**Kick-off: tethered inspection ROV with two arms**

Our customer is an offshore survey contractor. It needs a tethered, electrically powered underwater vehicle that inspects wrecks and wellheads and recovers objects from them. It refits the vehicle between jobs, so up to 10 kg of instruments (weight in water) may be added at the front. We build four a year.

**Water and deck**
- 2,000 m deep, IP68, sea up to 30 °C.
- Body, bumper and instruments fit a launch frame 2.7 m long, 1.4 m wide and 1.4 m high, arms and umbilical aside.
- 900 kg in air. In water it floats slightly light, rights itself and lies within 5° of level.
- It is recovered by its umbilical: allow 2 g, up to 15° off plumb.
- It holds its place in a 0.5 m/s current from any side.

**Arms**
- One arm lifts 30 kg and can present its claw from many angles. The other lifts 25 kg and steadies the vehicle or the object. Both loads are in air at full stretch.
- Each reaches at least 1.0 m from its shoulder.
- Claws open 130 mm and lock on the 19 mm bar of an ISO 13628-8 T handle.
- Arms keep their load when power fails.
- One steerable view follows either claw.

**Given interfaces**
- Umbilical: 32 mm, armoured, 3 kV three-phase at 400 Hz, with earth and two fibres.
- On-board supply: 300 V DC, to suit the customer's spares; 19 kW continuous.

**Service**
- Electronics and power gear come out without lifting off whatever keeps the vehicle afloat.

**Money and shop**
- Build cost: €450,000 without surface gear. Tooling that serves only this vehicle: €15,000.
- We are a welding and machining shop for subsea equipment. Our mills have three axes, and we have no plant for casting or moulding large bodies.

**Design reasoning**

**What the sea and the crane ask**

- At 2,000 m the pressure is 1,025 × 9.81 × 2,000 = 20.1 MPa.
- My mass list comes to about 1,016 kg, so a 2 g recovery pulls 1,016 × 2 × 9.81 = 19.9 kN. At 15° off plumb, 5.2 kN of that acts sideways.
- Broadside, 2.4 × 1.15 m in 0.5 m/s drags ½ × 1,025 × 0.5² × 1.2 × 2.76 = 0.42 kN, before the umbilical.

**Decisions**

1. **Foam high, machinery low.** This makes the vehicle right itself. The float is syntactic foam of 420 kg/m³, in blocks tested to 300 bar. A poured float would need a mould about 2.1 m long, which the tooling sum and our shop rule out. I rout eight blocks in five courses of 128 mm and glue them. An estimated 766 l at 335 kg lifts 766 × 1.025 − 335 = 450 kg.

2. **An open frame of welded 316 tube.** Skids and main posts are 42 × 3 mm, upper rails 42 × 6. Aluminium would be lighter, but welded 6061 keeps only about 115 MPa beside the weld, and the lift beam's ends see 184. I accept the mass of steel. The members flood through small holes or their open ends.

3. **The pull goes straight into the side frames.**
   - A post passes through the float to a 25 mm plate beam between the upper rails.
   - An off-plumb pull twists each end of the beam with 5.2 × 0.58 / 2 = 1.5 kN m. On 95 × 25 mm that gives 90 MPa shear, or 156 MPa equivalent. The upright pull adds 1.5 × 9,600 / (95 × 25) = 6 MPa shear, and flatwise bending, 5.2 × 1.19 / 8 = 0.77 kN m, 78 MPa, which makes 184 in all, against 205. A 20 mm plate would reach 236 from twist alone.
   - A link with two crossed pins (30 and 25 mm) lets the umbilical lead fore, aft and sideways. Its armour is potted in a cone.

4. **Four level thrusters at 45°, two vertical.**
   - A 246 mm ducted propeller on 1.9 kW, 60% of it useful, gives about 0.6 kN, and I allow 0.4 kN in reverse. Sideways, four give 4 × 0.4 × 0.71 = 1.1 kN.
   - A single cross thruster would have 0.4 kN in its weak direction, less than the drag.
   - The motors run in oil at sea pressure, so their shaft seals do not face 20 MPa.
   - All six propellers are one casting from one wax die. The vertical pair therefore leaves a small yaw moment, which the level ones correct.

5. **Dry housings only where electronics need them.**
   - Three equal 6061 tubes of 234 mm, 200 mm in the bore, lie across a deck. Two are dry; the third holds the transformer in oil.
   - Hoop stress is 2 × 20.1 × 117² / (117² − 100²) = 149 MPa against 240. A 12 mm wall would reach 198.
   - The caps are 55 mm thick through the plug. Between connector ports they see about 150 MPa.
   - Thrusters, valve pack and junction box are oil-filled and pressure-balanced, so their covers stay light.

6. **Hydraulic arms.**
   - Electric joints would each need a reducer, a brake and a balanced housing. A ram needs only pilot check valves to hold its load when power fails.
   - All seven rams share a 40 mm bore and an 18 mm rod. At 210 bar one pulls 21.0 kN; I count on 16.8 kN after losses.
   - The long arm's shoulder needs an estimated 15.4 kN in its worst pose. A 32 mm bore would give 9.2.
   - The long arm has seven functions, including forearm roll and wrist pitch; the short one has five.
   - Links are laser-cut 12 mm 6061 plates, except the long arm's turned forearm. Two 12 mm dowels a side locate each plate that is screwed to a block, and take its moment.

7. **One claw for both arms.** A piston in the hollow wrist spindle works both jaws. The tips open to 2 × 75.7 = 151 mm. A notch in each jaw takes the T handle's bar.

8. **Power and signals.** The umbilical's 3 kV becomes 300 V in the oil tank, then 24 V in the power pod. The continuous load is 6 × 1.9 + 6.5 + 0.65 = 18.6 kW, before the thrusters' losses. Each voltage has its own connector sizes or keys. Hoses bend on the joints' axes, and the long arm's bundle has a free loop for the slew.

9. **The deck is a sled.** Pump, reservoir, valves and pods stand on one HDPE sheet that slides out astern under the float. The junction box then comes down from its beam.

**How it is made, four a year**

- Frame tube: sawn, notched, TIG welded, painted; the upper rails are also bent. Plates: laser-cut, so no tools.
- Arm blocks: milled on three axes with side holes drilled in jigs, so their features face square ways.
- Pins, rams, housings: turned. Propellers: investment cast and hard anodised.
- Deck, cradles, pod clamps: routed from HDPE sheet.
- Bought: motors, drives, pump, valves, transformer, roll actuator, wrist motors, cameras, sonar, connectors.

**Order of assembly**

1. Weld both side frames flat, join them with the cross beams, then dress and paint.
2. Fit thrusters, then the junction box and two compensators overhead.
3. Load the deck on trestles, slide it in, and bolt on trim weights and anodes.
4. Build each arm from turret to claw.
5. Fit front lamps and cameras; lay cables and hoses; fill and bleed.
6. Glue the float, lower it and screw it from below with six M12 screws and four M6 bolts.
7. Fit steerable camera and top instruments, pot and pin the umbilical, trim in water.

**Check against the brief**

| Target | Verdict |
|---|---|
| 2,000 m, IP68 | Pod tube 149 MPa and caps about 150, against 240; sealing to be tested |
| Sea at 30 °C | To be tested; converter base estimated at 84 °C, 97 °C at its full 600 W, which its maker has to confirm |
| 2.7 × 1.4 × 1.4 m | Met: 2.40 × 1.24 × 1.25 m |
| 900 kg | **Missed:** about 1,016 kg (float 335, frame 184, pods and transformer 163, hydraulics 93, arms 82, thrusters 64, rest 95). I ask the buyer: can the launch gear take it? If not, all of the frame but the lift beam, its post and the rails must become bolted aluminium and the float shrink to match. Each kg of steel replaced saves (1 − 2.7 / 8) × 1.025 / (1.025 − 0.42) = 1.12 kg, so 116 kg take 104 of the frame's 184 kg; whether the bolted joints leave enough has to be worked out |
| Light, self-righting, level | To be tested; estimated about 2.5 kg light with cables and hoses, less whatever the valves on the arms add, which more foam must carry, buoyancy 232 mm above mass, within 2° with the arms stowed; the angle with them stretched has to be worked out |
| 10 kg more instruments | To be tested; 10 / (1.025 − 0.42) = 16.5 l of foam, 7 kg, comes with the vehicle in loose blocks and is strapped on beside the instruments, so that it carries their weight where it lies. The lead stays: removing its four weights would free 11 kg in water, but pitch the nose down about 5°, the whole allowance, on top of up to 2° |
| 2 g at 15° | Lift beam's ends 184 MPa of 205, and its plate has no holes to lighten it; rail estimated at 126, or 168 if the float's screws slip, where a 5 mm wall would see 168 × 5.38 / 4.82 = 188; to be proof-loaded |
| 0.5 m/s from any side | To be tested; sideways 1.1 kN against 0.42 kN, but on the quarter only two thrusters push, 2 × 0.4 = 0.8 kN. The umbilical adds ½ × 1,025 × 0.5² × 1.2 × 0.032 = 4.9 N per metre across the current; how much of it they can hold has to be worked out |
| 30 and 25 kg | To be tested; the long shoulder has the least margin, 15.4 of 16.8 kN, and must also lift the valves moved on to its arm |
| Reach 1.0 m | Met: 1.32 and 1.11 m to the tips |
| Claw 130 mm, T handle | Met: 151 mm, 19 mm notch |
| Load held without power | **Missed if a hose bursts:** every arm ram has check valves, but in the valve pack, so a burst hose drops the load. They and their relief valves must sit on the rams, roll actuator and wrists, where their room has to be worked out; leakage to be tested |
| View of either claw | To be tested; pans 95° each way, tilts 40° up and 140° down |
| Umbilical | Met: socket and junction box take 32 mm, 3 kV, earth and two fibres |
| 300 V, 19 kW | Supply met: transformer and rectifier are rated 25 kW. Load not shown: 1.9 kW is a thruster's shaft power, so with losses the controller must cap the sum at 19 kW |
| Service under the float | Met by the sled, once its bolts, trim weights, hoses, plugs and earth wires are off |
| €450,000 and €15,000 | Not costed, and must be before release; routed float, laser-cut links, shared rams and one wax die serve it |

Weak spots still open:
- If the slew stalls with the long arm folded, its elbow cheeks come close to yield: an estimated 236 MPa of 240. The slew's relief valves must be set below their 90 bar (rod side) and 72 bar (full bore), or the cheeks made thicker.
- With its forearm hanging, the long claw reaches below the skids, so it must be raised before landing. Without power it can't be, and the vehicle could tip on deck. Safe landing is missed there: it needs a landing stand with room for either arm, wherever it has locked, its height to be worked out.
- The arms have no encoders, and some joints have their full range only once the arm is clear of the frame. What a blow from a ram does to frame and float has to be worked out.
- The controller must be set to bar one corner of the camera's travel, where it would meet a fixed camera.

The model that follows doesn't have the loose foam for added instruments, the valves on the arms, the landing stand or an aluminium frame. I hold its release until the arm valves and stand are settled, the costs are worked out and the buyer has answered on weight.

design.py (build123d, millimetres) builds the pieces and their assembly, and ends with product, the parts list, where each made piece names the folder of its shop programs. Its other words: bodies: what moves as one, the first standing still; joins: how the copies of a body hold; joints: a tree, each at 0 in the pose drawn; stops: copies that meet at the end of a range; loops: pins that close a linkage; cables: drawn only; order: each copy with the way it comes from, and how far; show: about six seconds of the product at work; yearly: how many are made in a year; spec: the ratings, loads, sizes and flows of such a product; drives: what moves each axis; tools: tool points with their payload; balances: it walks, flies, swims or balances; tolerances: datums, sizes and fits that matter, by piece. Part 1 of 7:

FILE: design.py
"""Tethered 2,000 m inspection ROV: welded tube frame, syntactic foam float, six thrusters and two hydraulic arms.

x runs to port, y aft and z up from the underside of the skids."""
import math
from collections import defaultdict, namedtuple
from functools import cache

from build123d import *


X, Y, Z = Vector(1, 0, 0), Vector(0, 1, 0), Vector(0, 0, 1)
SIDES = (-1, 1)  # starboard, port
CUT = Mode.SUBTRACT
HOVER = 168  # the skids swim this high, so that the hanging claw clears the bottom

# Standard parts
PITCH = {3: 0.5, 4: 0.7, 5: 0.8, 6: 1, 8: 1.25, 10: 1.5, 12: 1.75}
CAP_HEAD = {3: (5.5, 2.5), 4: (7, 3), 5: (8.5, 4), 6: (10, 5), 8: (13, 6), 10: (16, 8), 12: (18, 10)}  # ISO 4762: head, key
HEX_HEAD = {6: (10, 4), 8: (13, 5.3)}  # ISO 4017: across flats, height; threaded up to the head, so that it grips both walls of a beam
FLANGE_HEAD = {6: (14.2, 1.1, 6.6)}  # DIN 6921: flange, its rim, height
SUNK_HEAD = 2.24  # ISO 10642: head over shank
SUNK_KEY = {5: 3, 6: 4, 8: 5, 12: 8}
BEARINGS = {6002: (15, 20.4, 32, 9), 6004: (20, 27, 42, 12)}  # bore, inner ring, outside, width
RACEWAY = 0.8  # depth of the inner ring's groove
OIL_PORT, MAIN_PORT, SUCTION_PORT = (10, 1), (16, 1.5), (26, 1.5)  # ISO 9974 oil ports: thread, pitch
PLUG_PORT, POWER_PORT, HIGH_PORT = (16, 1.5), (20, 1.5), (24, 1.5)  # for bulkhead connectors
BANJO_OUT = (18, 0, 7)  # where the hose leaves
Fitting = namedtuple("Fitting", "thread stud flats sleeve length")
CONNECTORS = {  # every service has its own sleeve and key, so that no plug fits the socket of another
    "Mini connector": Fitting(OIL_PORT, 7, 13, 14, 32), "Signal connector": Fitting(PLUG_PORT, 12, 21, 21, 48), "Fibre connector": Fitting(PLUG_PORT, 12, 21, 18, 48),
    "Supply connector": Fitting(PLUG_PORT, 12, 21, 23, 48), "Drive connector": Fitting(PLUG_PORT, 12, 21, 26, 48), "Power connector": Fitting(POWER_PORT, 12, 27, 29, 58),
    "High voltage connector": Fitting(HIGH_PORT, 12, 30, 33, 58), "Hybrid connector": Fitting(HIGH_PORT, 12, 30, 36, 58)}
FITTINGS = {**CONNECTORS, "Hose end": Fitting(OIL_PORT, 7, 14, 11, 34), "Main hose end": Fitting(MAIN_PORT, 12, 22, 17, 44),
            "Suction hose end": Fitting(SUCTION_PORT, 16, 32, 34, 70), "Suction elbow": Fitting(SUCTION_PORT, 16, 32, 34, 62)}
ELBOW_TUBE, ELBOW_R, ELBOW_REACH = (22, 19), 32, 68  # its diameter and bore, its bend, and from the port's axis to where the hose leaves
STUD_ANODE, ROD_ANODE, ANODE_STUD_L = (24, 20), (20, 65), 9  # diameter and length; on M6
COLLAR_ANODE, COLLAR_BOLT = (66, 90), (23, 12)  # diameter and length; its screws from the axis, and their heads from the parting
LUG_T, LUG_MOUTH, WASHER_T, SERRATED_T = 1.7, (18, 0, 2.75), 1.6, 0.7
WIDE_WASHERS = {"Wide washer": (6.4, 18, 1.6), "Deck washer": (6.6, 22, 2), "Float washer": (13, 35, 5)}  # ISO 7093 M6, ISO 7094 M6, DIN 6340 M12
PLAY = 0.05  # comes off every shaft that runs or slips
BUSH_PLAY, WRIST_PLAY, END_PLAY = 0.25, 0.2, 0.4  # of the journals that run in polymer bushes in the sea
LEAD = 0.5  # lead-in chamfer
DOG = (4, 3)  # ISO 4028 M6: diameter and length of the point

# Frame
SIDE_X = 595  # middle of each side frame
TUBE, RAIL_TUBE, THIN_TUBE, TIE_TUBE = (42, 3), (42, 6), (30, 3), (16, 2)  # diameter, wall
BEAM, ARM_BEAM, BROW, BUMPER = (50, 30, 4), (50, 30, 5), (50, 50, 3), (40, 40, 3)  # width, height, wall
BOX_R, VENT_D, DRAIN_D = 6, 5, 8
DRAINS_X = {"Dipped beam": (-500, 0, 500), "Gear beam": (-365, 192, 365), "Float beam": (-500, -160, 160, 500), "Brow bar": (-545, -110, 110, 545)}  # where nothing covers them
SKID_Z, RAIL_Z, BROW_Z = TUBE[0] / 2, 640, 1065
SKID_TIP, STERN_Y, TAIL_Y, BROW_Y = -930, 1000, 1025, -1000
POST_FOOT, RAKE = -450, 28
KINK_Y, DIP, KINK_R = -130, 16.5, 170  # the upper rail dips toward the front post
MID_POST, AFT_POST = (-260, -520), (430, 160)  # y at the skid and at the rail
BRACE_Y, BRACE_Z, TIE_Z = -750, 185, (95, 470)
KNEE_Z, NOSE_TUBE_Z, LAMP_BAR_Z = BRACE_Z, 425, 905
STRUT_X, UPRIGHT_X = 530, 220
BUMPER_Y, BUMPER_Z, BUMPER_X = -1335, 1060, (365, 290)  # x at the brow and at the front
FRONT_BEAM_Y, DECK_BEAMS_Y = -735, (-350, -10, 365, 700, STERN_Y)  # the last three
FLOAT_BEAMS_Y, FLOAT_BOLT_X = (-330, 330, 700), 545
BEAM_TOP = SKID_Z + BEAM[1] / 2
DECK_SCREW_X, EARTH_X, ANODE_X, BOND_X = 450, 492, 535, -194
WELD_PLAY = 7  # on the diameter of every hole that meets the welded frame
CRUSH_TUBE, CRUSH_HOLE, WELD_CHAMFER = (26.9, 3.2), 27, 2.5  # TIG welded into the upper beams and dressed flush, it bears the pull of each float screw
BROW_BOLTS_X, COLLAR_ANODE_X, TIES_X = (-480, -275, 275, 480), 475, (445, 485)
LOOM_AT, LOOM_R = (-12, -33), 16  # the loom under the lamp bar: y and z from the bar's axis, and radius
LIFT_Y, LIFT_T, LIFT_Z, LIFT_END_Z = 50, 25, (525, 655), 560  # the beam's lower edge rises toward its ends
RAIL_GUSSET_T, RAIL_GUSSET_TOE, RAIL_GUSSET_LAND = 8, (-100, 10), 8  # its toe's y and height, and the room for the weld under the lift beam
LIFT_EYE, LIFT_PIN_D, SWING_PIN_D = (60, 1172), 30, 25  # the termination hinges fore and aft on the lift pin, and athwartships on the swing pin
LIFT_BUSH, SWING_BUSH = (LIFT_PIN_D, 34, 26, 42, 2), (SWING_PIN_D, 28, 25)  # bore, diameter, length; flange and its thickness
LINK_W, LINK_R, LINK_SHOULDER, LINK_L, TONGUE_T, SIDE_SWING = 56, 27, 34, 80, SWING_BUSH[2], 45
POST_HALF, POST_CHEEK_T, POST_GAP, POST_LAP = 45, 10, LINK_W + 2 * LIFT_BUSH[4] + 1, 110  # the lift post is a box of two cheeks and two webs, and laps the beam
POST_WEB = (32, 8, 590)  # from the eye to its inner face, thickness, length
ARM_X, ARM_Y, PAD_T = 430, -715, 15
PAD_TOP = BEAM_TOP + PAD_T
PEDESTAL_H = 82
TAB_H, TAB_T, EAR_X = 75, 8, 18  # lamps and cameras have two M6 holes, EAR_X from their middle
TAB_X = {"clear": -390, "orange": 400, "low": 90, "mono": 90, "zoom": 340}
SHELF_T, DOME_Y, DOME_BOLTS, ALTIMETER_TURN = 6, -890, (22, 48), 45
DOME_BRACKET = (100, 60, 82, 64)  # from the camera's axis to its leg and to its tip, height, width
PAN_Y, PAN_Z, PAN_PLATE_T = -1085, 1056, 8
PAN_SWING, TILT_SWING = 95, (-140, 40)  # to each side, and from the level

# Thrusters: z along the shaft from the housing's open end
THRUSTER_X, THRUSTER_TOE = (300, 420), 45  # fore and aft pair
MOTOR_D, MOTOR_BORE, MOTOR_SHOULDER, MOTOR_NOSE = 100, 88, 156, 184
STATOR_D, STATOR_BORE, ROTOR_BORE, STACK = 85, 64, 30, (52, 132)
WEB_Z, FRONT_BEARINGS_Z, WAVE_ROOM = (28, 40), (146, 158), 1.1
SEAL, SEAL_Z, CIRCLIP = (25, 35, 6), 173.5, (37, 1.6)  # the DIN 472 groove: diameter, width
MOUTH_BORE, MOUTH_L, TAIL_RING_Z = 90, 12, 19  # the tail's O-ring passes the screw holes without touching
BLEED_Z, TAIL_ANODE_Z = 139, -10
SEAT_K6, SEAT_H7 = 0.005, 0.012  # on the radius: the inner rings are pressed on, the outer rings slide in
SPINNER_LOCK_Z, TOMMY_HOLE = 8, (11, 31)  # the hole for a tommy bar: its spot faces from the axis, and z
TAIL_Z, TAIL_SCREW_Z, TAIL_PORTS = -42, 8, ((-13, 0), (18, 0))  # connector, oil
ESC_SCREW_X, ESC_H, LEAD_HOLE = 22, 22, (0, 25)
SPIDER_T, SPIDER_BORE, SPIDER_BOLTS, DUCT_BOLTS = 8, 70, 44, 140
DUCT_BORE, DUCT_D, DUCT_L = 250, 296, 110
PROP_Z, PROP_L, PROP_D, PROP_PITCH, PROP_SHAFT, DRIVE_PIN_Z = 188, 50, 246, 185, 16, 5
CLAMP, CLAMP_BOLTS, CLAMP_Z = (70, 30, 58), (60, 18), 90  # half length, half width, height
CLAMP_EAR, UPRIGHT_CLAMP_Z = 36, 595
WELL_Y = LIFT_Y - LIFT_T / 2 - CLAMP[2]

# Deck and what stands on it
DECK_T, DECK_X, DECK_Y = 20, (345, 475), (-660, -270, TAIL_Y)  # half width between the arm pads and aft of them
DECK_TOP = BEAM_TOP + DECK_T
POD_D, POD_BORE, POD_SEAT, POD_L, POD_CAP_T, POD_SPIGOT, POD_BOLTS = 234, 200, 202, 600, 25, 30, 109
POD_WAIST_D, POD_EARTH = 238, (0, -80, POD_CAP_T)  # the waist lies between the cradles and keeps the pod from sliding
TOP_VENT, SIDE_VENT = (0, 93), (78, -36)  # in a blind cap, at the crown of the bore, and in a connector cap
PODS_Y, POD_Z = (840, 540, 240), DECK_TOP + 128  # transformer tank, power pod, control pod: the heaviest lies astern and balances the arms
POD_GROOVES = (7, 16)
POD_PORTS = [(x, 0) for x in (-72, -36, 0, 36, 72)] + [(x, 45) for x in (-54, -18, 18, 54)] + [(0, 78)]
POWER_INLET = POD_PORTS[8]
TANK_PORTS = {"High voltage connector": (-40, 20), "Power connector": (40, 20), "Hose end": (0, -25)}  # 3 kV in, 300 V out, oil
TRAY_W, TRAY_L, TRAY_T, TRAY_Y, TRAY_FOOT, TRAY_BOLTS = 130, 500, 6, -35, 34, [(-40, -56), (40, -56)]
TRAY_STATIONS, MODULE_HOLES = (150, 290, 410), (50, 45)
RACK, RACK_EAR_X = (48, 21, 34), 56  # each half of the blind-mate connector at the tray's far end: half width, height over the tray, length
RUNNER_D, RUNNER_WINDOW, RUNNER_T, RUNNER_BAR, RUNNER_SCREW_X = POD_BORE - 1, 170, 12, 20, 25  # the ring that centres the tray's far end in the bore
RUNNER_STATION = TRAY_L - RACK[2] / 2
TRANSFORMER_BOLTS = (30, 76)
CRADLE_X, CRADLE_T, ARCH_T, ARCH_BOLT, ARCH_EAR = 220, 30, 14, 141, 30
CRADLE_SCREWS_Y = (-400, -190, 190, 400)
PUMP_Y, PUMP_FEET, PUMP_Z = -195, (110, 60), 100
RESERVOIR_Y, RESERVOIR_FEET = 0, (70, 45)
FILTER_AT = (400, -190)
TRIM, TRIMS_X, TRIM_BOLT_X = (190, 50, 30), (-340, -100, 100, 340), 60  # lead on the stern beam; it stays when instruments are added, and foam carries them
TRIM_BOLTS_X = [x + s * TRIM_BOLT_X for x in TRIMS_X for s in SIDES]
WASH_HOLE = (170, 400, -115, 85)  # under each vertical thruster

# Valve pack and junction box: x along the block
PACK_Y, BLOCK, MANIFOLD_T, JUNCTION_T = -515, (145, 100), 65, 42  # half length and half width of both blocks
COVER_H, COVER_WALL, COVER_ROOF, COVER_FLANGE, GASKET_T = 104, 10, 12, (14, 12), 2
COVER_BOLTS = [(x, s * (BLOCK[1] - 7)) for s in SIDES for x in (-120, -40, 40, 120)] + [(s * (BLOCK[0] - 7), y) for s in SIDES for y in (-52, 52)]
VALVE_PITCH, VALVE = 32, (30, 66, 64)
STATIONS = [((3 - k) * VALVE_PITCH, -1) for k in range(7)] + [((3 - k) * VALVE_PITCH, 1) for k in range(5)]  # x and side: long arm, short arm
VALVE_BOLTS = [(s * 10.5, y) for s in SIDES for y in (7, 63.5)]
VALVE_PORTS = {"P": (0, 12), "T": (0, 40), "A": (6, 55), "B": (-6, 55)}  # each has its O-ring in the valve's face
WORK_ROWS_Z = {"A": 42, "B": 15}  # staggered, so that a spanner reaches every hose end
GALLERIES_Y, GALLERY_Z = (-40, 0, 40), 26  # tank, pressure, tank
PACK_FEET, PACK_PLUG_X, PACK_OIL_X, PACK_ENTRY_Z, PACK_ANODE = (125, 75), -68, -100, 47, (BLOCK[0], 75, GALLERY_Z)
DRIVER_BOARD, DRIVER_HOLES, CONTROL_BOARD = (240, 100), (116, 42), (112, 102)
DRIVER_Z, VALVE_SOCKET_Y, BOARD_REST = 70, 45, (-8, 38)
CONTROL_SOCKETS = {"24 V": (-35, -43), "fixed lamps": (-19, -43), "head lamps": (-5, -43), "valve pack": (11, -43), "power pod": (32, -43), "pan": (50, -22), "tilt": (50, 1),
                   "depth": (50, 26), "heading": (24, 44), "multiplexer and sensors": (-9, 44), "leak probe": (-50, 26), "oil level": (-50, -14)}
LEAK_PROBE = (-80, 20, 8)  # below the pod's axis, diameter, height
JUNCTION_BOLT_X, JUNCTION_EAR, JUNCTION_ENTRY_Z, TERMINAL_BOLT_X = 160, (174, 22, 15), 20, 45  # the ears: reach, half width, thickness
JUNCTION_PORTS = {"Hybrid connector": (0, -1), "High voltage connector": (-70, 1), "Hose end": (0, 1), "Fibre connector": (70, 1)}  # x and side
JUNCTION_VENT_X, JUNCTION_EARTHS = -70, ((100, -52, JUNCTION_T), (100, -BLOCK[1], JUNCTION_ENTRY_Z))  # a stud inside and one outside
COMPENSATORS_X, COMPENSATOR_BOLT_X, COMPENSATOR = (-285, 285), 63, (110, 130, 68)  # diameter, half length, drop
STERN_UNIT_AT, STERN_UNIT, STERN_UNIT_FOOT = (520, 850), (140, 320), (40, 84, 32)  # the thrusters' compensators stand in the stern corners: diameter and height; half width, bolts and height of the foot
STERN_UNIT_PORTS_Z, STERN_SHELF_T = (90, 150, 210, 270), 12
FILL_POINTS = [((k - 2.5) * 40, -38, 0) for k in range(6)]

# Cylinders: z from the pin of the base eye
BORE_D, ROD_D, BARREL_D, CAP_THREAD, SPIGOT_L, CAP_LAND = 40, 18, 54, (44, 1.5), 14, 2.3
EYE_D, EYE_BORE, EYE_W, EYE_L = 46, 34, 20, 41
STUD_THREAD, STUD_L, STUD_THREAD_L, STUD_TIP_D = (16, 1.5), 18.5, 15, 14  # the rod's ends have no neck: each is tightened on its tip, to 80 N m
ROD_FLATS, PISTON_HUB = (16, 3, 13), (22, 9)  # across flats, from and to; diameter and length
BASE_L, BASE_ROUND, GLAND_L, PISTON_L, PORT_Z, PORT_R = 40, 18, 30, 16, 9, BARREL_D / 2 - 2.5
GLIDE_W, GLIDE_DEPTH, GLIDE_SQUEEZE = 3.2, 3.75, 0.5  # ISO 7425 groove for a PTFE glide ring on its rubber energiser
ROD_SEAL_Z, WIPER, WIPER_Z = -22.5, (24, 3.6), -28.6  # the wiper's groove: diameter, width
LONG_STROKE, SHORT_STROKE, PITCH_STROKE = 150, 105, 60
RAM_SIZES = {LONG_STROKE: "Long", SHORT_STROKE: "Short", PITCH_STROKE: "Pitch"}

# Arms: every link has x along itself and z along its pins
PIN_D, RAM_PIN_D, RAM_BOSS, BUSH_D, PLATE_T, CAP_T = 20, 30, 26, 23, 12, 6
PIN_SEAT, RAM_SEAT = (round(d - BUSH_PLAY + PLAY, 1) for d in (PIN_D, RAM_PIN_D))  # the reamed holes that hold the pins
CORE_W = 60  # blocks between the inner plates
DOWEL_D, DOWEL_L = 12, 24  # two a side carry the moment from each plate into its block, and the screws only clamp
DOWEL_POSITION = 0.02  # the zone for their holes, in plate and block alike, so that both dowels go in
INNER_W = CORE_W + 2 * PLATE_T
GAP_W = INNER_W + 3.4  # between the outer plates: a bush's flange on each side, and 0.4 of end play over the faced cheeks
OUTER_W = GAP_W + 2 * PLATE_T
# A cylinder across a joint: its base pin lies far from the pivot, its rod pin on the lever; both by their bearing on their own link
# bar: the relief valve of the rod side; that of the full bore is set to four fifths of it, so that the ram pushes as hard as it pulls
Ram = namedtuple("Ram", "stroke far far_angle lever lever_angle bar")
SLEW = Ram(LONG_STROKE, 386, 180, 86, 90, 90)
LONG_SHOULDER = Ram(SHORT_STROKE, 318, 19, 60.5, 122, 210)
LONG_ELBOW = Ram(LONG_STROKE, 383.5, 189, 80, 20, 210)
WRIST_PITCH = Ram(PITCH_STROKE, 249, 180, 36, 127, 100)  # inside the forearm
SHORT_SHOULDER = Ram(LONG_STROKE, 385, -7, 106, 105, 130)
SHORT_ELBOW = Ram(LONG_STROKE, 383.5, 167, 80, 185, 100)
KINGPOST_D, KINGPOST_ROOT_R, KINGPOST_BOLTS, KINGPOST_FLANGE = (50, 45), 2, 47, (126, 16)  # its lower and upper journal; the flange lifts the slew cylinder clear of the welded pad
HUB_Z, HUB_H, HUB_HALF, HUB_BORES, HUB_NECK, LEVER_T = PAD_TOP + KINGPOST_FLANGE[1] + 2, 106, 45, (55, 50), (66, 24), 20
SLEW_EYE_Z = HUB_Z + HUB_NECK[1] - 0.5 - EYE_W / 2
CHEEK_Z = HUB_Z + HUB_NECK[1] + LEVER_T + 1  # lower edge of the turret cheeks
HUB_SCREWS = [(x, HUB_Z + z) for x in (-32, 32) for z in (59, 93)]
HUB_DOWELS = [(s * 33, HUB_Z + 76) for s in SIDES]
LONG_PIVOT, LONG_UPPER_L = (130, 222), 400
LONG_HEEL, LONG_SPACERS, LONG_TRUSS_NODE = (-87, 135), [(120, 0), (280, 20)], (110, 122)
FOREARM_OFFSET, HEAD_X, HEAD_BLOCK, HEAD_FLANGE_T = 277, -62, (36, 50), 14  # the head's block: half length, height
HEAD_TONGUE, HEAD_HOSES = 175, 77  # the block runs on between the cheeks and takes their twist: from the forearm's axis to its end, and to its hole for the hoses
HEAD_RELIEF = 1  # under the tongue, so that the cuts from both sides overlap and leave no foil beside the flange
HEAD_SCREWS, HEAD_ANODE = [(x, y) for x in (-11, -39) for y in (30 - HEAD_TONGUE, 15)], (27, 0, -HEAD_BLOCK[1])
HEAD_DOWELS = [(-25, y) for y in (15 - HEAD_TONGUE, 25)]
ROLL_D, ROLL_L, ROLL_FLANGE, ROLL_BOLTS, ROLL_OUT_BOLTS = 116, 250, (84, 20), (47, 17), 33
HOSE_BORE = 22  # down the forearm
FOREARM_D, FOREARM_BORE, FOREARM_L, FOREARM_FLOOR, FOREARM_TO_PITCH = 126, 96, 114, (44, 16), 305  # the floor's hole and thickness
SHELL_Z, SHELL_BORE, SHELL_SCREWS = 90, 112, (7, 102)  # the shell is pushed over the barrel as far as z; the screws' number and z
CUFF_D, CUFF_Z, EAR_ROOT = 134, 205, 49  # the shell's wider end; its two ears begin this far above the pivot
HOSE_WINDOW, FOREARM_ANODE = (42, 179), (2 - FOREARM_D / 2, 0, 68)  # to port: diameter and z
PIN_SLEEVE_D, TRUNNION_DEPTH = 36, 23
LONG_HAND_AT, SHORT_HAND_AT = (76, 0), (150, 145)  # the back of the wrist housing, from the pivot before it
SHORT_PIVOT, SHORT_UPPER_L, SHORT_SPACERS, SHORT_CORNER = (140, 100), 660, [(181, 84), (495, 10)], (-58, 106)
SHORT_HEEL, RIB_W = (20, 183), 20
LONG_POSE = {"shoulder": 78, "elbow": -168, "roll": 0, "pitch": -53, "jaw": 13}
SHORT_POSE = {"shoulder": 40, "elbow": -170, "jaw": 22}

# Wrist and claw: z from the back of the housing, the jaws open along x
WRIST_HALF, WRIST_L, WRIST_BORE, JOURNAL_D, JOURNAL_L = 48, 120, 44, 40, 16
WRIST_SCREWS, WRIST_DOWELS = [(z, x) for z in (28, 92) for x in (-36, 36)], [(60, s * 36) for s in SIDES]
WRIST_MOTOR, WRIST_MOTOR_BOLT_X, WRIST_MOTOR_PORT_X = (58, 100), 39, 12
BALL_R, BALL_SLOT, BALL_FLAT_END = 60, (22, 4), 53  # the long arm's knuckle; its slot's width, and from the pivot to the ends of the slot and the flats
WRIST_D, WRIST_NOSE_D, WRIST_SPIGOT, WRIST_CAP_BOLTS = 90, 78, (78, 20), 30  # the long arm's round wrist; the spigot's diameter and length
KNUCKLE_SCREWS = (4, WRIST_SPIGOT[1] / 2, 22.5)  # number, z and first bearing
CARTRIDGE, CARTRIDGE_BOLTS, CARTRIDGE_ROOM, CARTRIDGE_FEED_Z = (75, 50), 30, 58, 32  # its motor lies in the knuckle, and is fed through its face
FEED_Z, FEED_SEALS_Z = (47, 88), (35, 66, 96)  # rotary oil feed to the jaw piston
RETAINER_T, RETAINER_BOLT_X = 6, 36
JAW_BORE, JAW_FLOOR, SPINDLE_END, JAW_GLAND_Z = 25, 44, 146, 92
JAW_TIP_D = 15.2  # the gland's O-ring passes the rod's cross hole unsqueezed, and then climbs a ramp of 16 degrees
JAW_MOUTH, JAW_RAMP_Z = 27, (83.6, 86.3)  # the front feed opens into the wider mouth, so the piston's rings pass it untouched and enter over a ramp of 20 degrees
JAW_SEAL_Z, JAW_GUIDE_Z, JAW_GUIDE = 3, 8, (2.5, 1.55)  # on the piston; ISO 10766 groove: width, depth
PALM_Z, PALM = 128, (36, 27, 30)  # half length, half width, thickness
PALM_SCREW_X, CLAW_PLATE_T = 27, 6
PALM_LOCK_Z, PALM_LOCK_L, DOG_SEAT = 10, 20, 2.8  # two dog-point screws key the palm to the spindle, this deep
FINGER_PIVOT, FINGER_L, FINGER_T, FINGER_PIN_D, JAW_SWING = (36, 183), 104, 8, 12, 40
FINGER_BUSH = (FINGER_PIN_D, 14, FINGER_T)
HANDLE_D, HANDLE_NOTCH, FINGER_TIES = 19, (74, -37), [(36, -1), (94, -22)]  # the notch takes the bar of an ISO 13628-8 T handle, and the outer ties its stem
CROSS_PIN_D, JAW_ROD_D, JAW_ROD_L, JAW_STROKE, PALM_THREAD = 10, 16, 123, 26.2, (36, 1.5)
CROSS_PIN_SEAT = round(CROSS_PIN_D - 0.03, 2)  # reamed tight; the claw plates also cover both ends of the pin over its whole stroke
PLATE_ANODES = {"Truss plate": (110, 128), "Boom plate": (424, -33)}  # on their inner faces
HUB_ANODE, WRIST_ANODE = (28, -CORE_W / 2 - 4, HUB_NECK[1] + 8), (-WRIST_HALF, 0, 95)
WRIST_SHAFT_D, KEYWAY = 16, (5.08, 10.3, 22)  # two opposite keyways, DIN 6885, sliding fit D10: width, floor from the axis, length

# Float
FLOAT_TOP, FLOAT_FOOT, KNUCKLE_Z, NOSE_FOOT = 1145, 665, 900, 505
HULL_BASE = 440  # the hull is drawn from here up, below its lowest edge
FLOAT_X = {"base": 621, "knuckle": 612, "brow": 596, "stern": 490}  # half widths
FLOAT_FRONT, FLOAT_STERN = -1025, (1045, 1000)  # the stern at the base and at the top
FACET_Y = (-230, -60, 20)  # the facet's forward corner, its apex on the knuckle, and its aft corner
FLOAT_EDGE_R, FLOAT_R = 22, 13  # the radius along the crown, and on the other outer edges
GLUE_LINE = 0.02  # off each side of an upright joint
ACROSS, STARBOARD_HALF, PORT_HALF = (-700, 700), (-700, -GLUE_LINE), (GLUE_LINE, 700)
ALONG, FORE_PART, AFT_PART = (-1200, 1200), (-1200, LIFT_Y - GLUE_LINE), (LIFT_Y + GLUE_LINE, 1200)
FLOAT_BLOCKS = {  # course from below, x and y. The upright joints lie in the dome's recess, the wells and the trough; the paint hides all glue lines
    "Float chin": (0, STARBOARD_HALF, ALONG), "Mirrored float chin": (0, PORT_HALF, ALONG),
    "Float foot": (1, ACROSS, ALONG), "Float waist": (2, ACROSS, ALONG), "Float shoulder": (3, ACROSS, ALONG),
    "Float crown": (4, ACROSS, FORE_PART), "Float quarter": (4, STARBOARD_HALF, AFT_PART), "Mirrored float quarter": (4, PORT_HALF, AFT_PART)}
COURSE_T = (FLOAT_TOP - NOSE_FOOT) / len({course for course, *_ in FLOAT_BLOCKS.values()})
LIP_Z = BROW_Z + BROW[1] / 2
BAY, BAY_COVE_R = (555, -745, 872, 1032), 70  # camera bay under the brow: half width, back wall, floor, roof
NOSE_PLAN, CHIN = [(562, -600), (562, -745, 30), (290, -875, 150)], ((-750, NOSE_FOOT), (-900, 580))
NOSE_HOLES = (24, 680, 16, 30)  # over the dome: x, z, diameter and depth
WELL_X, WELL_D = 280, 352
NOTCH = (415, 800, 1030)  # the rear corners are cut away outboard, aft and above this point
TROUGH_W, TROUGH_Z = 110, 1105
HAWSE = [(56, -10, 30), (56, 125, 30), (110, 160, 30), (110, 250, 30)]  # its port half: for the lift post and the umbilical's core
VAULT = (440, -345, 845, 1000, 5)  # half width, y from and to, ridge and slope: its roof rises to the wells and the hawse, so that it keeps no air
SLEEVE_D, SLEEVE_L, SLEEVE_FLANGE_D, SLEEVE_FLANGES = 25, 70, 46, {"Tall sleeve": 26, "Float sleeve": 10}
CAGES_X, CAGES_Y = 280, -820
Cage = namedtuple("Cage", "base_r bolt_r ring_r height body_d")
CAGE, SMALL_CAGE = Cage(115, 102, 68, 100, 100), Cage(78, 67, 48, 80, 56)
CAGE_T, WIRE_D, LEG_D, LEG_LEAN, HOOP_D = 4, 6, 8, 8, 12
INSERT_D, INSERT_L, INSERT_THREAD_L = 12, 28, 22
CORNER_AT, CORNER_BOLTS = (490, 905), [(-45, -31), (-45, 31)]
HOOP, HOOPS_Y = (50, 112, 42), (-62, 0, 62)  # half width, height and corner radius of the stern guards

# Cameras, lamps and instruments
ROTATOR_D, ROTATOR_L, ROTATOR_OUT, ROTATOR_BOLTS = 64, 75, 83, 20
BRACKET_T, BRACKET_W, TILT_DROP, TILT_REACH, TILT_POSE = 6, 56, 72, 53, 15
LAMP_D, LAMP_L, LAMP_X, CAMERA_D, CAMERA_L = 70, 60, 94, 60, 95
DOME_COLLAR, DOME_SCREWS = (210, 14, 48), (82, 12)  # diameter, and its rim's lower edge and top above the bracket; radius and count
TERMINATION_D, TERMINATION_RESTS, UMBILICAL_D = 64, (5, 160), 32  # its link lies on a web of the post at either angle; z runs from the swing pin
SOCKET_D, SOCKET_Z, SOCKET_THREAD, SOCKET_RIBS_Z = 70, 100, (60, 2), (124, 142, 160)
CONE_Z, CONE_D, CORE_EXIT_Z = (128, 238), 56, 57  # the armour's cone, 6 degrees a side
NECK_D, NECK_Z, NECK_GROOVES_Z, NECK_GROOVE = 46, (250, 300), (260, 281), (8, 2)  # the socket's spigot for the bend stiffener; its grooves' width and depth
STIFFENER_D, STIFFENER_ARC, BAND = (62, 52, 45, 40, 37), 42, (13, 0.8)  # its diameters at even steps from root to tip, 330 in all; the band's width and thickness
TETHER_R, TETHER_BEARING, TETHER_TURN = 450, 235, 57  # the curve on which the umbilical leaves, and bends the stiffener with it
FLANGE_T = 4
BEACON_DROP, SONAR_DROP = 75, 190  # below their flanges

UNIT_PORTS = {  # of the bought units: fitting, its seat and the way that it faces
    "Pump unit": [("Drive connector", (-230, 35, PUMP_Z), -X), ("Hose end", (-230, 0, PUMP_Z + 45), -X), ("Hose end", (-230, -35, PUMP_Z + 30), -X),
                  ("Suction elbow", (270, 18, PUMP_Z), X), ("Main hose end", (270, -24, PUMP_Z), X)],
    "Reservoir": [("Suction hose end", (140, 0, PUMP_Z), X), ("Hose end", (140, 35, PUMP_Z + 45), X), ("Mini connector", (-140, 45, PUMP_Z - 30), -X),
                  *[("Main hose end", (-140, -40, PUMP_Z + s * 25), -X) for s in SIDES]],
    "Oil filter": [("Main hose end", (0, s * 35, 32), Y * s) for s in SIDES],
    "Compensator": [("Hose end", (t * 20, s * COMPENSATOR[1], -COMPENSATOR[2]), Y * s) for s in SIDES for t in SIDES],
    "Stern compensator": [*[("Hose end", (0, -STERN_UNIT[0] / 2, z), -Y) for z in STERN_UNIT_PORTS_Z], ("Hose end", (0, -40, STERN_UNIT[1]), Z)],
    **{unit: [("Mini connector", (0, r, z), Y)] for unit, r, z in (
        ("Lamp", LAMP_D / 2 - 5.5, 20), ("Camera", CAMERA_D / 2 - 5.5, 20), ("Echo sounder", 43, 36), ("Altimeter", 41, 11), ("Rotator", ROTATOR_D / 2 - 1.5, 25))},
    **{unit: [("Mini connector", (0, 0, -drop), -Z)] for unit, drop in (("Beacon", BEACON_DROP), ("Sonar", SONAR_DROP))},
    "Dome camera": [("Mini connector", (56, 20, 0), -Z)], "Flasher": []}

# Cables and hoses: diameter and finish. Ties hold them to the frame and the links every 200 mm; only those of the lamp bar are drawn
TETHER, FEEDER, POWER, SIGNAL = (UMBILICAL_D, "#b4c23e rubber"), (13, "#c9c23a rubber"), (12, "#1b2a52 rubber"), (7, "black rubber")
BLUE_POWER, MAIN_FEEDER, EARTH = (POWER[0], "#1d62d8 rubber"), (19, "black rubber"), (5, "green and yellow plastic")
HOSE, MAIN_HOSE, OIL_LINE, CORE, WIRE = (6, "black rubber"), (12, "black rubber"), (8, "#2a3040 rubber"), (5, "grey plastic"), (4, "grey plastic")
SUCTION_HOSE = (28, "black rubber")  # DN19 with a wire helix: 15 l/min flow at 0.9 m/s
COIL_WIRES = {-2: (1.5, "blue plastic"), 0: (1.5, "red plastic"), 2: (1.5, "white plastic")}  # by their place in the socket
STATOR_LEAD = (2.5, "grey plastic")
# The control board's socket for each port of the pod's two caps, and its lead's height over the tray; the others go to the multiplexer
NEAR_SOCKETS = {0: ("head lamps", 85), 3: ("power pod", 65), 4: ("24 V", 50), 5: ("fixed lamps", 70), 7: ("oil level", 70), 9: ("depth", 50)}
FAR_SOCKETS = {1: ("pan", 100), 2: ("tilt", 100), 3: ("head lamps", 90), 8: ("fixed lamps", 120), 9: ("valve pack", 60)}


# ---------------------------------------------------------------- Features
def polar(radius, angle, centre=(0, 0)):
    return centre[0] + radius * math.cos(math.radians(angle)), centre[1] + radius * math.sin(math.radians(angle))


def ring(radius, count, z=0, start=0):
    return [(*polar(radius, start + 360 * k / count), z) for k in range(count)]


def grid(x, y, z=0):
    return [(i * x, j * y, z) for i in SIDES for j in SIDES]


def aim(origin, z=Z, x=None):
    return Plane(origin=origin, x_dir=x, z_dir=z).location


def outline(corners):
    """A polygon; a third number rounds its corner."""
    with BuildSketch() as sketch:
        with BuildLine():
            Polyline(*[c[:2] for c in corners], close=True)
        make_face()
        for x, y, *radius in corners:
            if radius:
                fillet(sketch.vertices().sort_by_distance((x, y, 0))[0], radius[0])
    return sketch.sketch


def both_sides(half):
    return [*half, *[(-x, *rest) for x, *rest in reversed(half)]]


def oblong(x0, x1, y0, y1, radius=0):
    return outline([(*c, radius) if radius else c for c in ((x0, y0), (x1, y0), (x1, y1), (x0, y1))])


def belt(bosses):
    """The outline that runs anticlockwise round bosses (x, y, radius); a negative radius is a throat."""
    runs = []
    for (x0, y0, r0), (x1, y1, r1) in zip(bosses, bosses[1:] + bosses[:1]):
        normal = math.degrees(math.atan2(y1 - y0, x1 - x0) - math.acos((r0 - r1) / math.hypot(x1 - x0, y1 - y0)))
        runs.append((Vector(polar(r0, normal, (x0, y0))), Vector(polar(r1, normal, (x1, y1)))))
    with BuildSketch() as sketch:
        with BuildLine():
            for (a, b), (c, _) in zip(runs, runs[1:] + runs[:1]):
                Line(a, b)
                TangentArc(b, c, tangent=b - a)
        make_face()
    return sketch.sketch


def groove(r, root, start, width):
    return [(r, start), (root, start), (root, start + width), (r, start + width)]


def slab(sketch, start, end, plane=Plane.XY, mode=Mode.ADD):
    extrude(plane.offset(start) * sketch, amount=end - start, dir=plane.z_dir, mode=mode)


def spin(profile, at=Location(), mode=Mode.ADD):
    """Revolves corners (radius, z) about z."""
    revolve(at * (Plane.XZ * outline(profile)), Axis.Z.located(at), mode=mode)


def peg(at, way, d, length, mode=Mode.ADD):
    with Locations(aim(at, way)):
        Cylinder(d / 2, length, align=(Align.CENTER, Align.CENTER, Align.MIN), mode=mode)


def hexagon(flats, start, end, mode=Mode.ADD):
    slab(outline([c[:2] for c in ring(flats / math.sqrt(3), 6)]), start, end, mode=mode)


def sleeve(bore, d, length, edge=LEAD):
    """The profile of a pin or sleeve with chamfered ends."""
    return [(bore / 2, 0), (d / 2 - edge, 0), (d / 2, edge), (d / 2, length - edge), (d / 2 - edge, length), (bore / 2, length)]


def hollow(places, way, steps):
    corners = [(0, steps[0][1]), *steps] + [(0, steps[-1][1])] * (steps[-1][0] > 0)
    cutter = Solid.revolve(Face(Wire.make_polygon([(r, 0, z) for r, z in corners])), 360, Axis.Z)
    add([aim(p, way) * cutter for p in places], mode=CUT)


def drill(places, way, d, depth, blind=False, sink=0):
    """Plain holes; a blind one ends in the drill's point."""
    mouth = [(sink / 2, 0), (d / 2, (sink - d) / 2)] if sink else [(d / 2, 0)]
    hollow(places, way, [*mouth, (d / 2, depth)] + [(0, depth + 0.3 * d)] * blind)


def clear(places, way, m, depth, sunk=False):
    """ISO 273 medium clearance holes."""
    drill(places, way, {3: 3.4, 4: 4.5, 5: 5.5, 6: 6.6, 8: 9, 10: 11, 12: 13.5}[m], depth, sink=SUNK_HEAD * m * sunk)


def tap(places, way, thread, depth, blind=True):
    m, pitch = thread if isinstance(thread, tuple) else (thread, PITCH[thread])
    core, end = round(m - pitch + 0.01, 1), depth + 2 * pitch
    hollow(places, way, [(m / 2, 0), (m / 2, depth)] + [(core / 2, depth), (core / 2, end), (0, end + 0.3 * core)] * blind)


# ---------------------------------------------------------------- Standard parts
@cache
def make_cap_screw(m, length):
    head, key = CAP_HEAD[m]
    with BuildPart() as screw:
        spin([(0, -length), (0.4 * m, -length), (m / 2, 0.1 * m - length), (m / 2, 0), (head / 2, 0), (head / 2, 0.9 * m), (0.45 * head, m), (0, m)])
        hexagon(key, 0.45 * m, m, CUT)
    return screw.part


@cache
def make_hex_bolt(m, length):
    flats, high = HEX_HEAD[m]
    with BuildPart() as bolt:
        spin([(0, -length), (0.4 * m, -length), (m / 2, 0.1 * m - length), (m / 2, 0), (0, 0)])
        hexagon(flats, 0, high)
    return bolt.part


@cache
def make_flange_bolt(m, length):
    flange, rim, high = FLANGE_HEAD[m]
    with BuildPart() as bolt:
        spin([(0, -length), (0.4 * m, -length), (m / 2, 0.1 * m - length), (m / 2, 0), (flange / 2, 0), (flange / 2, rim), (0, 3 * rim)])
        hexagon(HEX_HEAD[m][0], 0, high)
    return bolt.part


@cache
def make_sunk_screw(m, length):
    with BuildPart() as screw:
        spin([(0, -length), (0.4 * m, -length), (m / 2, 0.1 * m - length), (m / 2, (1 - SUNK_HEAD) * m / 2), (SUNK_HEAD * m / 2, 0), (0, 0)])
        hexagon(SUNK_KEY[m], -0.44 * m, 0, CUT)
    return screw.part


@cache
def make_set_screw(m, length):
    with BuildPart() as screw:
        spin([(0, -length), (0.4 * m, -length), (m / 2, 0.1 * m - length), (m / 2, 0), (0, 0)])
        hexagon(m / 2, -0.39 * m, 0, CUT)
    return screw.part


@cache
def make_dog_screw():
    (d, long), length = DOG, PALM_LOCK_L
    with BuildPart() as screw:
        spin([(0, -length), (d / 2, -length), (d / 2, long - length), (3, long - length + 1), (3, 0), (0, 0)])
        hexagon(3, -3.5, 0, CUT)
    return screw.part


@cache
def make_dowel(d, length):
    with BuildPart() as dowel:
        spin(sleeve(0, d, length))
    return dowel.part


@cache
def make_washer(m):
    with BuildPart() as washer:
        spin(sleeve(m + 0.4, 2 * m, WASHER_T, 0.1))
    return washer.part


@cache
def make_o_ring(bore, cord):
    with BuildPart() as seal:
        Torus((bore + cord) / 2, cord / 2)
    return seal.part


def ball_track(size, play=0, mode=Mode.ADD):
    _, race, outside, width = BEARINGS[size]
    ball = (outside - race) / 5
    with Locations((0, 0, width / 2)):
        Torus(race / 2 + ball - RACEWAY, ball + play, mode=mode)


@cache
def make_inner_ring(size):
    bore, race, _, width = BEARINGS[size]
    with BuildPart() as inner:
        spin(sleeve(bore, race, width, 0.3))
        ball_track(size, PLAY, CUT)
    return inner.part


@cache
def make_outer_ring(size):
    """With its balls and cage, drawn as one."""
    _, race, outside, width = BEARINGS[size]
    with BuildPart() as outer:
        spin(sleeve(race + 0.4, outside, width, 0.3))
        ball_track(size)
    return outer.part


@cache
def make_plain_bush(bore, d, length):
    with BuildPart() as bush:
        spin(sleeve(bore, d, length))
    return bush.part


@cache
def make_flanged_bush(bore, d, length, flange, lip):
    with BuildPart() as bush:
        spin([(bore / 2, lip - length), (d / 2 - LEAD, lip - length), (d / 2, lip - length + 1), (d / 2, 0), (flange / 2, 0), (flange / 2, lip), (bore / 2, lip, lip + 0.3)])
    return bush.part


@cache
def make_connector(name):
    """Keyed bulkhead socket with its plug and locking sleeve."""
    (m, _), stud, flats, d, length = CONNECTORS[name]
    with BuildPart() as connector:
        spin([(0, -stud), (m / 2, -stud), (m / 2, 0.22 * length), (d / 2, 0.22 * length), (d / 2, 0.66 * length), (0.42 * d, 0.68 * length), (0.35 * d, length), (0, length)])
        hexagon(flats, 0, length / 6)
    return connector.part


@cache
def make_ring_terminal():
    end, _, r = LUG_MOUTH
    with BuildPart() as lug:
        slab(belt([(0, 0, 5), (end - 8, 0, 2)]), 0, LUG_T)
        peg((end - 8, 0, r + 0.05), X, 2 * r, 8)
        drill([(0, 0, 0)], Z, 6.4, LUG_T)
        drill([LUG_MOUTH], -X, 3.8, 7)
    return lug.part


@cache
def make_spring_lock_washer():
    with BuildPart() as washer:
        spin(sleeve(6.1, 11.8, WASHER_T, 0.1))
        slab(oblong(0, 7, -0.2, 0.2), 0, WASHER_T, mode=CUT)
    return washer.part


@cache
def make_serrated_washer():
    with BuildPart() as washer:
        spin(sleeve(6.4, 11, SERRATED_T, 0.1))
        with PolarLocations(5.5, 12):
            Box(2, 0.8, 2, mode=CUT)
    return washer.part


@cache
def make_wave_washer():
    """Three waves, drawn 0.2 higher than its room."""
    rise = (WAVE_ROOM + 0.2 - 0.4) / 2
    rims = [Spline([(*polar(d / 2, a), rise * (1 + math.cos(math.radians(3 * a)))) for a in range(0, 360, 15)], periodic=True).edge() for d in (26.4, 31.6)]
    with BuildPart() as washer:
        add(Solid.extrude(Face.make_surface_from_curves(*rims), Z * 0.4))
    return washer.part


@cache
def make_seal_circlip():
    r = CIRCLIP[0] / 2
    with BuildPart() as clip:
        with BuildSketch():
            Circle(r)
            Circle(r - 3.4, mode=CUT)
            with Locations((r - 3.4, -5), (r - 3.4, 5)):
                Circle(2.4)
                Circle(1.25, mode=CUT)
            add(oblong(0, r, -2, 2), mode=CUT)
        extrude(amount=1.5)
    return clip.part


@cache
def make_glide_ring(face, floor):
    """A PTFE ring and its rubber energiser, drawn as one and unsqueezed: from the diameter that it slides on into the groove's floor."""
    bore, d = sorted((face, floor + math.copysign(2 * GLIDE_SQUEEZE, floor - face)))
    with BuildPart() as seal:
        spin(sleeve(bore, d, GLIDE_W - 0.8, 0.3), Pos(0, 0, 0.4))
    return seal.part


@cache
def make_vent_valve():
    """Lifts by itself at 1.5 bar; its knob bleeds air, or takes the hose of a vacuum test."""
    with BuildPart() as valve:
        spin([(0, -8), (5, -8), (5, 0), (6, 0), (6, 10), (3, 10), (3, 12), (6, 12), (6, 16, 1), (0, 16)])
        hexagon(14, 0, 6)
    return valve.part


@cache
def make_bleed_screw():
    with BuildPart() as screw:
        spin([(0, -8), (3, -8), (3, 0), (5, 0), (5, 4, 1), (0, 4)])
        hexagon(4, 1, 4, CUT)
    return screw.part


@cache
def make_stud_anode(d, length):
    with BuildPart() as anode:
        spin([(0, -ANODE_STUD_L), (3, -ANODE_STUD_L), (3, 4), (d / 2, 4), (d / 2 - 1, length, 4), (0, length)])
        hexagon(13, 0, 4)
    return anode.part


def anode_hole(at, out):
    tap([at], -out, 6, ANODE_STUD_L + 2)


@cache
def make_collar_anode():
    """One of two like halves, which stand 2 apart on the tube."""
    (d, length), (x, head) = COLLAR_ANODE, COLLAR_BOLT
    with BuildPart() as half:
        spin(sleeve(THIN_TUBE[0], d, length, 6), Pos(0, 0, -length / 2))
        split(bisect_by=Plane((0, 1, 0), z_dir=Y))
        clear([(x, 0, 0)], Y, 6, d)
        drill([(x, head, 0)], Y, 11, d)
        tap([(-x, 1, 0)], Y, 6, d / 2, blind=False)
    return half.part


@cache
def make_cable_tie():
    """Round the lamp bar and the loom under it."""
    with BuildPart() as tie:
        slab(belt([(0, 0, THIN_TUBE[0] / 2 + 1.5), (*LOOM_AT, LOOM_R + 1.5)]), -4, 4)
        slab(oblong(THIN_TUBE[0] / 2 - 2, THIN_TUBE[0] / 2 + 7, 0, 9), -5.5, 5.5)
        slab(belt([(0, 0, THIN_TUBE[0] / 2), (*LOOM_AT, LOOM_R)]), -6, 6, mode=CUT)
    return tie.part


def unit_ports(unit):
    """The spot-faced ports of a bought unit."""
    for fitting, seat, way in UNIT_PORTS[unit]:
        thread, stud, flats, *_ = FITTINGS[fitting]
        peg(seat, way, 1.2 * flats, 4, CUT)
        tap([seat], -way, thread, stud + 2, blind=False)


@cache
def make_hose_end(name):
    """A stud adaptor, and the swaged end whose swivel nut draws it on to the adaptor's ISO 8434-1 cone without twisting the hose."""
    (m, _), stud, flats, ferrule, length = FITTINGS[name]
    with BuildPart() as fitting:
        spin([(0, -stud), (m / 2, -stud), (m / 2, 0.6 * length), (ferrule / 2, 0.6 * length), (ferrule / 2, length), (0, length)])
        hexagon(flats, 0, 0.18 * length)
        hexagon(flats, 0.25 * length, 0.55 * length)
        drill([(0, 0, length)], -Z, m - 7, length + stud)
    return fitting.part


ELBOW_TIP = aim((0, -ELBOW_REACH, FITTINGS["Suction elbow"].length), -Y)

@cache
def make_suction_elbow():
    """A stud adaptor, and on its swivel nut a swept hose end that leaves along -y."""
    ((m, _), stud, flats, ferrule, length), (d, bore) = FITTINGS["Suction elbow"], ELBOW_TUBE
    with BuildPart() as fitting:
        with BuildLine(Plane.YZ) as path:
            FilletPolyline((0, -stud), (0, length), (-ELBOW_REACH, length), radius=ELBOW_R)
        with BuildSketch(Plane.XY.offset(-stud)):
            Circle(d / 2)
        sweep(path=path.line)
        peg((0, 0, -stud), Z, m, stud + 12)
        hexagon(flats, 0, 9)
        hexagon(flats, 12, length - ELBOW_R - 1)
        peg(ELBOW_TIP.position, Y, ferrule, ELBOW_REACH - ELBOW_R - 2)
        with BuildSketch(Plane.XY.offset(-stud)):
            Circle(bore / 2)
        sweep(path=path.line, mode=CUT)
    return fitting.part


@cache
def make_banjo():
    """Banjo hose end; the hose leaves along x."""
    with BuildPart() as fitting:
        peg((0, 0, -7), Z, OIL_PORT[0], 7)
        peg((0, 0, 0), Z, 14, 12)
        hexagon(12, 12, 16)
        peg((0, 0, BANJO_OUT[2]), X, 8, BANJO_OUT[0])
        drill([(0, 0, -7)], Z, 4, 17)
        drill([BANJO_OUT], -X, 3, BANJO_OUT[0])
    return fitting.part


@cache
def make_gallery_plug():
    with BuildPart() as plug:
        spin([(0, -12), (8, -12), (8, 0), (10.5, 0), (10.5, 3), (0, 3)])
        hexagon(8, -4.5, 3, CUT)
    return plug.part


# ---------------------------------------------------------------- Frame
Member = namedtuple("Member", "a b section up start end")  # from node a to node b
Cope = namedtuple("Cope", "axis d ears")  # saddles on a tube through the node; its ears are sawn off that far from the node
Butt = namedtuple("Butt", "normal")  # sawn flat through the node


def on_post(z, x=0):
    return Vector(x, POST_FOOT - (z - SKID_Z) * math.tan(math.radians(RAKE)), z)


def on_rail(y, x=0):
    return Vector(x, y, RAIL_Z + min(y - KINK_Y, 0) * math.tan(math.radians(DIP)))


def on_skid(y, x=0):
    return Vector(x, y, SKID_Z)


def between(a, b, z):
    return a + (b - a) * ((z - a.Z) / (b.Z - a.Z))


RAKED = (on_post(BROW_Z) - on_post(0)).normalized()
DIPPED = Vector(0, *polar(1, 180 + DIP))
RAIL_END = Axis(on_rail(KINK_Y), DIPPED).intersect(Axis(on_post(0), RAKED))


def frame_members():
    heavy, light = (lambda axis: Cope(axis, TUBE[0], 10)), (lambda axis: Cope(axis, TUBE[0], 15.1))
    mid, aft = [(on_skid(foot), on_rail(head)) for foot, head in (MID_POST, AFT_POST)]
    across = Vector(-SIDE_X, 0, 0), Vector(SIDE_X, 0, 0)
    brow_foot = on_post(BROW_Z - BROW[1] / 2)
    root, corner = Vector(BUMPER_X[0], BROW_Y - BROW[0] / 2, 0), Vector(BUMPER_X[1], BUMPER_Y, 0)
    mitre = (corner - root).normalized() - X
    beam = Member(*across, BEAM, Z, light(Y), light(Y))
    return {
        "Skid": Member(on_skid(SKID_TIP), on_skid(TAIL_Y), TUBE, X, Butt(Y), Butt(Y)),
        "Front post": Member(on_post(SKID_Z), brow_foot, TUBE, X, heavy(Y), Butt(Z)),
        "Mid post": Member(*mid, TUBE, X, heavy(Y), heavy(DIPPED)),
        "Aft post": Member(*aft, TUBE, X, heavy(Y), heavy(Y)),
        "Stern post": Member(on_skid(STERN_Y), on_rail(STERN_Y), THIN_TUBE, X, light(Y), light(Y)),
        "Brace": Member(on_skid(BRACE_Y), on_post(BRACE_Z), THIN_TUBE, X, light(Y), light(RAKED)),
        "Tie": Member(between(*aft, TIE_Z[0]), between(*mid, TIE_Z[1]), TIE_TUBE, X, Cope(aft[1] - aft[0], TUBE[0], 19), Cope(mid[1] - mid[0], TUBE[0], 19)),
        "Cross tube": Member(*across, THIN_TUBE, Z, light(Y), light(Y)),
        "Knee": Member(across[0], Vector(20 - STRUT_X, 0, 0), THIN_TUBE, Z, light(Y), Butt(X)),
        "Pad bearer": Member(on_skid(FRONT_BEAM_Y + BEAM[0] / 2), on_skid(DECK_BEAMS_Y[0] - BEAM[0] / 2), ARM_BEAM, Z, Butt(Y), Butt(Y)),
        "Front beam": beam._replace(section=ARM_BEAM), "Deck beam": beam, "Stern beam": beam, "Float beam": beam, "Gear beam": beam,
        "Dipped beam": Member(*across, BEAM, Z, Cope(DIPPED, TUBE[0], 12), Cope(DIPPED, TUBE[0], 12)),
        "Strut": Member(Vector(0, FRONT_BEAM_Y, BEAM_TOP), on_post(KNEE_Z), THIN_TUBE, X, Butt(Z), Cope(X, THIN_TUBE[0], 8)),
        "Upright": Member(on_post(LAMP_BAR_Z), brow_foot, THIN_TUBE, X, Cope(X, THIN_TUBE[0], 8), Butt(Z)),
        "Brow bar": Member(*[Vector(s * (SIDE_X + 20), BROW_Y, BROW_Z) for s in SIDES], BROW, -Y, Butt(X), Butt(X)),
        "Bumper arm": Member(root, corner, BUMPER, Z, Butt(Y), Butt(mitre)),
        "Bumper bar": Member(corner, Vector(-corner.X, corner.Y, 0), BUMPER, Z, Butt(mitre), Butt(Vector(-mitre.X, mitre.Y, 0))),
        "Pedestal": Member(Vector(0, 0, 0), Vector(0, 0, -PEDESTAL_H), BUMPER, X, Butt(Z), Butt(Z)),
        "Crush tube": Member(*[Z * s * BEAM[1] / 2 for s in SIDES], CRUSH_TUBE, X, Butt(Z), Butt(Z)),
    }


MEMBERS = frame_members()


def member_plane(name):
    member = MEMBERS[name]
    return Plane(member.a, x_dir=member.b - member.a, z_dir=member.up)


def member_ends(name):
    """For each end, in the piece: its node, where the saw crosses x, the normal of the cut, and its cope."""
    member, plane, ends = MEMBERS[name], member_plane(name), []
    for node, end, inward in ((0, member.start, 1), ((member.b - member.a).length, member.end, -1)):
        v = Vector(*[end[0].normalized().dot(d) for d in (plane.x_dir, plane.y_dir, plane.z_dir)])
        if isinstance(end, Cope):
            normal = (X - v * v.X).normalized()
            ends.append((node, node + inward * end.ears / normal.X, normal, end._replace(axis=v)))
        else:
            ends.append((node, node, v * math.copysign(1, v.X), None))
    return ends


def cope(node, axis, d):
    peg(node - axis * 2 * d, axis, d, 4 * d, CUT)


def member(name, vent=True):
    """A sawn and coped tube along x. The frame floods through the vents."""
    (*size, wall), (start, end) = MEMBERS[name].section, member_ends(name)
    with BuildPart() as tube:
        with BuildSketch(Plane.YZ.offset(-50)):
            if len(size) == 1:
                Circle(size[0] / 2)
                Circle(size[0] / 2 - wall, mode=CUT)
            else:
                RectangleRounded(*size, BOX_R)
                RectangleRounded(size[0] - 2 * wall, size[1] - 2 * wall, BOX_R - wall, mode=CUT)
        extrude(amount=end[0] + 100)
        for (node, x, normal, saddle), keep in ((start, Keep.TOP), (end, Keep.BOTTOM)):
            split(bisect_by=Plane((x, 0, 0), z_dir=normal), keep=keep)
            if saddle:
                cope(X * node, saddle.axis, saddle.d)
        if vent:
            drill([(0.45 * end[0], 0, 0)], -Y, VENT_D, size[0])
    return tube.part


@cache
def make_skid():
    return member("Skid", vent=False)


@cache
def make_front_post():
    return member("Front post")


@cache
def make_mid_post():
    return member("Mid post")


@cache
def make_aft_post():
    return member("Aft post")


@cache
def make_stern_post():
    return member("Stern post")


@cache
def make_brace():
    return member("Brace")


@cache
def make_tie():
    return member("Tie")


@cache
def make_cross_tube():
    return member("Cross tube")


@cache
def make_knee():
    return member("Knee", vent=False)


@cache
def make_front_beam():
    return member("Front beam")


@cache
def make_strut():
    return member("Strut")


@cache
def make_upright():
    return member("Upright")


@cache
def make_brow_bar():
    """It floods and drains through its underside; the float covers its top, so the air leaves high in its aft wall."""
    middle = -member_plane("Brow bar").origin.X
    with BuildPart() as bar:
        add(member("Brow bar", vent=False))
        drill([(middle + x, BROW[1] / 2, 0) for x in BROW_BOLTS_X], -Y, 6 + WELD_PLAY, BROW[1])
        drill([(middle + x, 0, 0) for x in DRAINS_X["Brow bar"]], -Y, DRAIN_D, BROW[1])
        drill([(middle + x, (BROW[1] - DRAIN_D) / 2 - BOX_R - 0.5, 0) for x in DRAINS_X["Brow bar"]], -Z, DRAIN_D, BROW[0])
    return bar.part


@cache
def make_pad_bearer():
    return member("Pad bearer")


@cache
def make_bumper_arm():
    return member("Bumper arm")


@cache
def make_bumper_bar():
    return member("Bumper bar")


@cache
def make_pedestal():
    return member("Pedestal")


@cache
def make_crush_tube():
    return member("Crush tube", vent=False)


@cache
def make_deck_beam():
    with BuildPart() as beam:
        add(member("Deck beam"))
        tap([(SIDE_X + s * x, 0, BEAM[1] / 2) for s in SIDES for x in (DECK_SCREW_X, ANODE_X)], -Z, 6, BEAM[1], blind=False)  # through both walls
    return beam.part


@cache
def make_stern_beam():
    with BuildPart() as beam:
        add(make_deck_beam())
        tap([(SIDE_X + EARTH_X, 0, BEAM[1] / 2)], -Z, 6, BEAM[1], blind=False)
        tap([(SIDE_X + x, 0, BEAM[1] / 2) for x in TRIM_BOLTS_X], -Z, 8, BEAM[1], blind=False)
    return beam.part
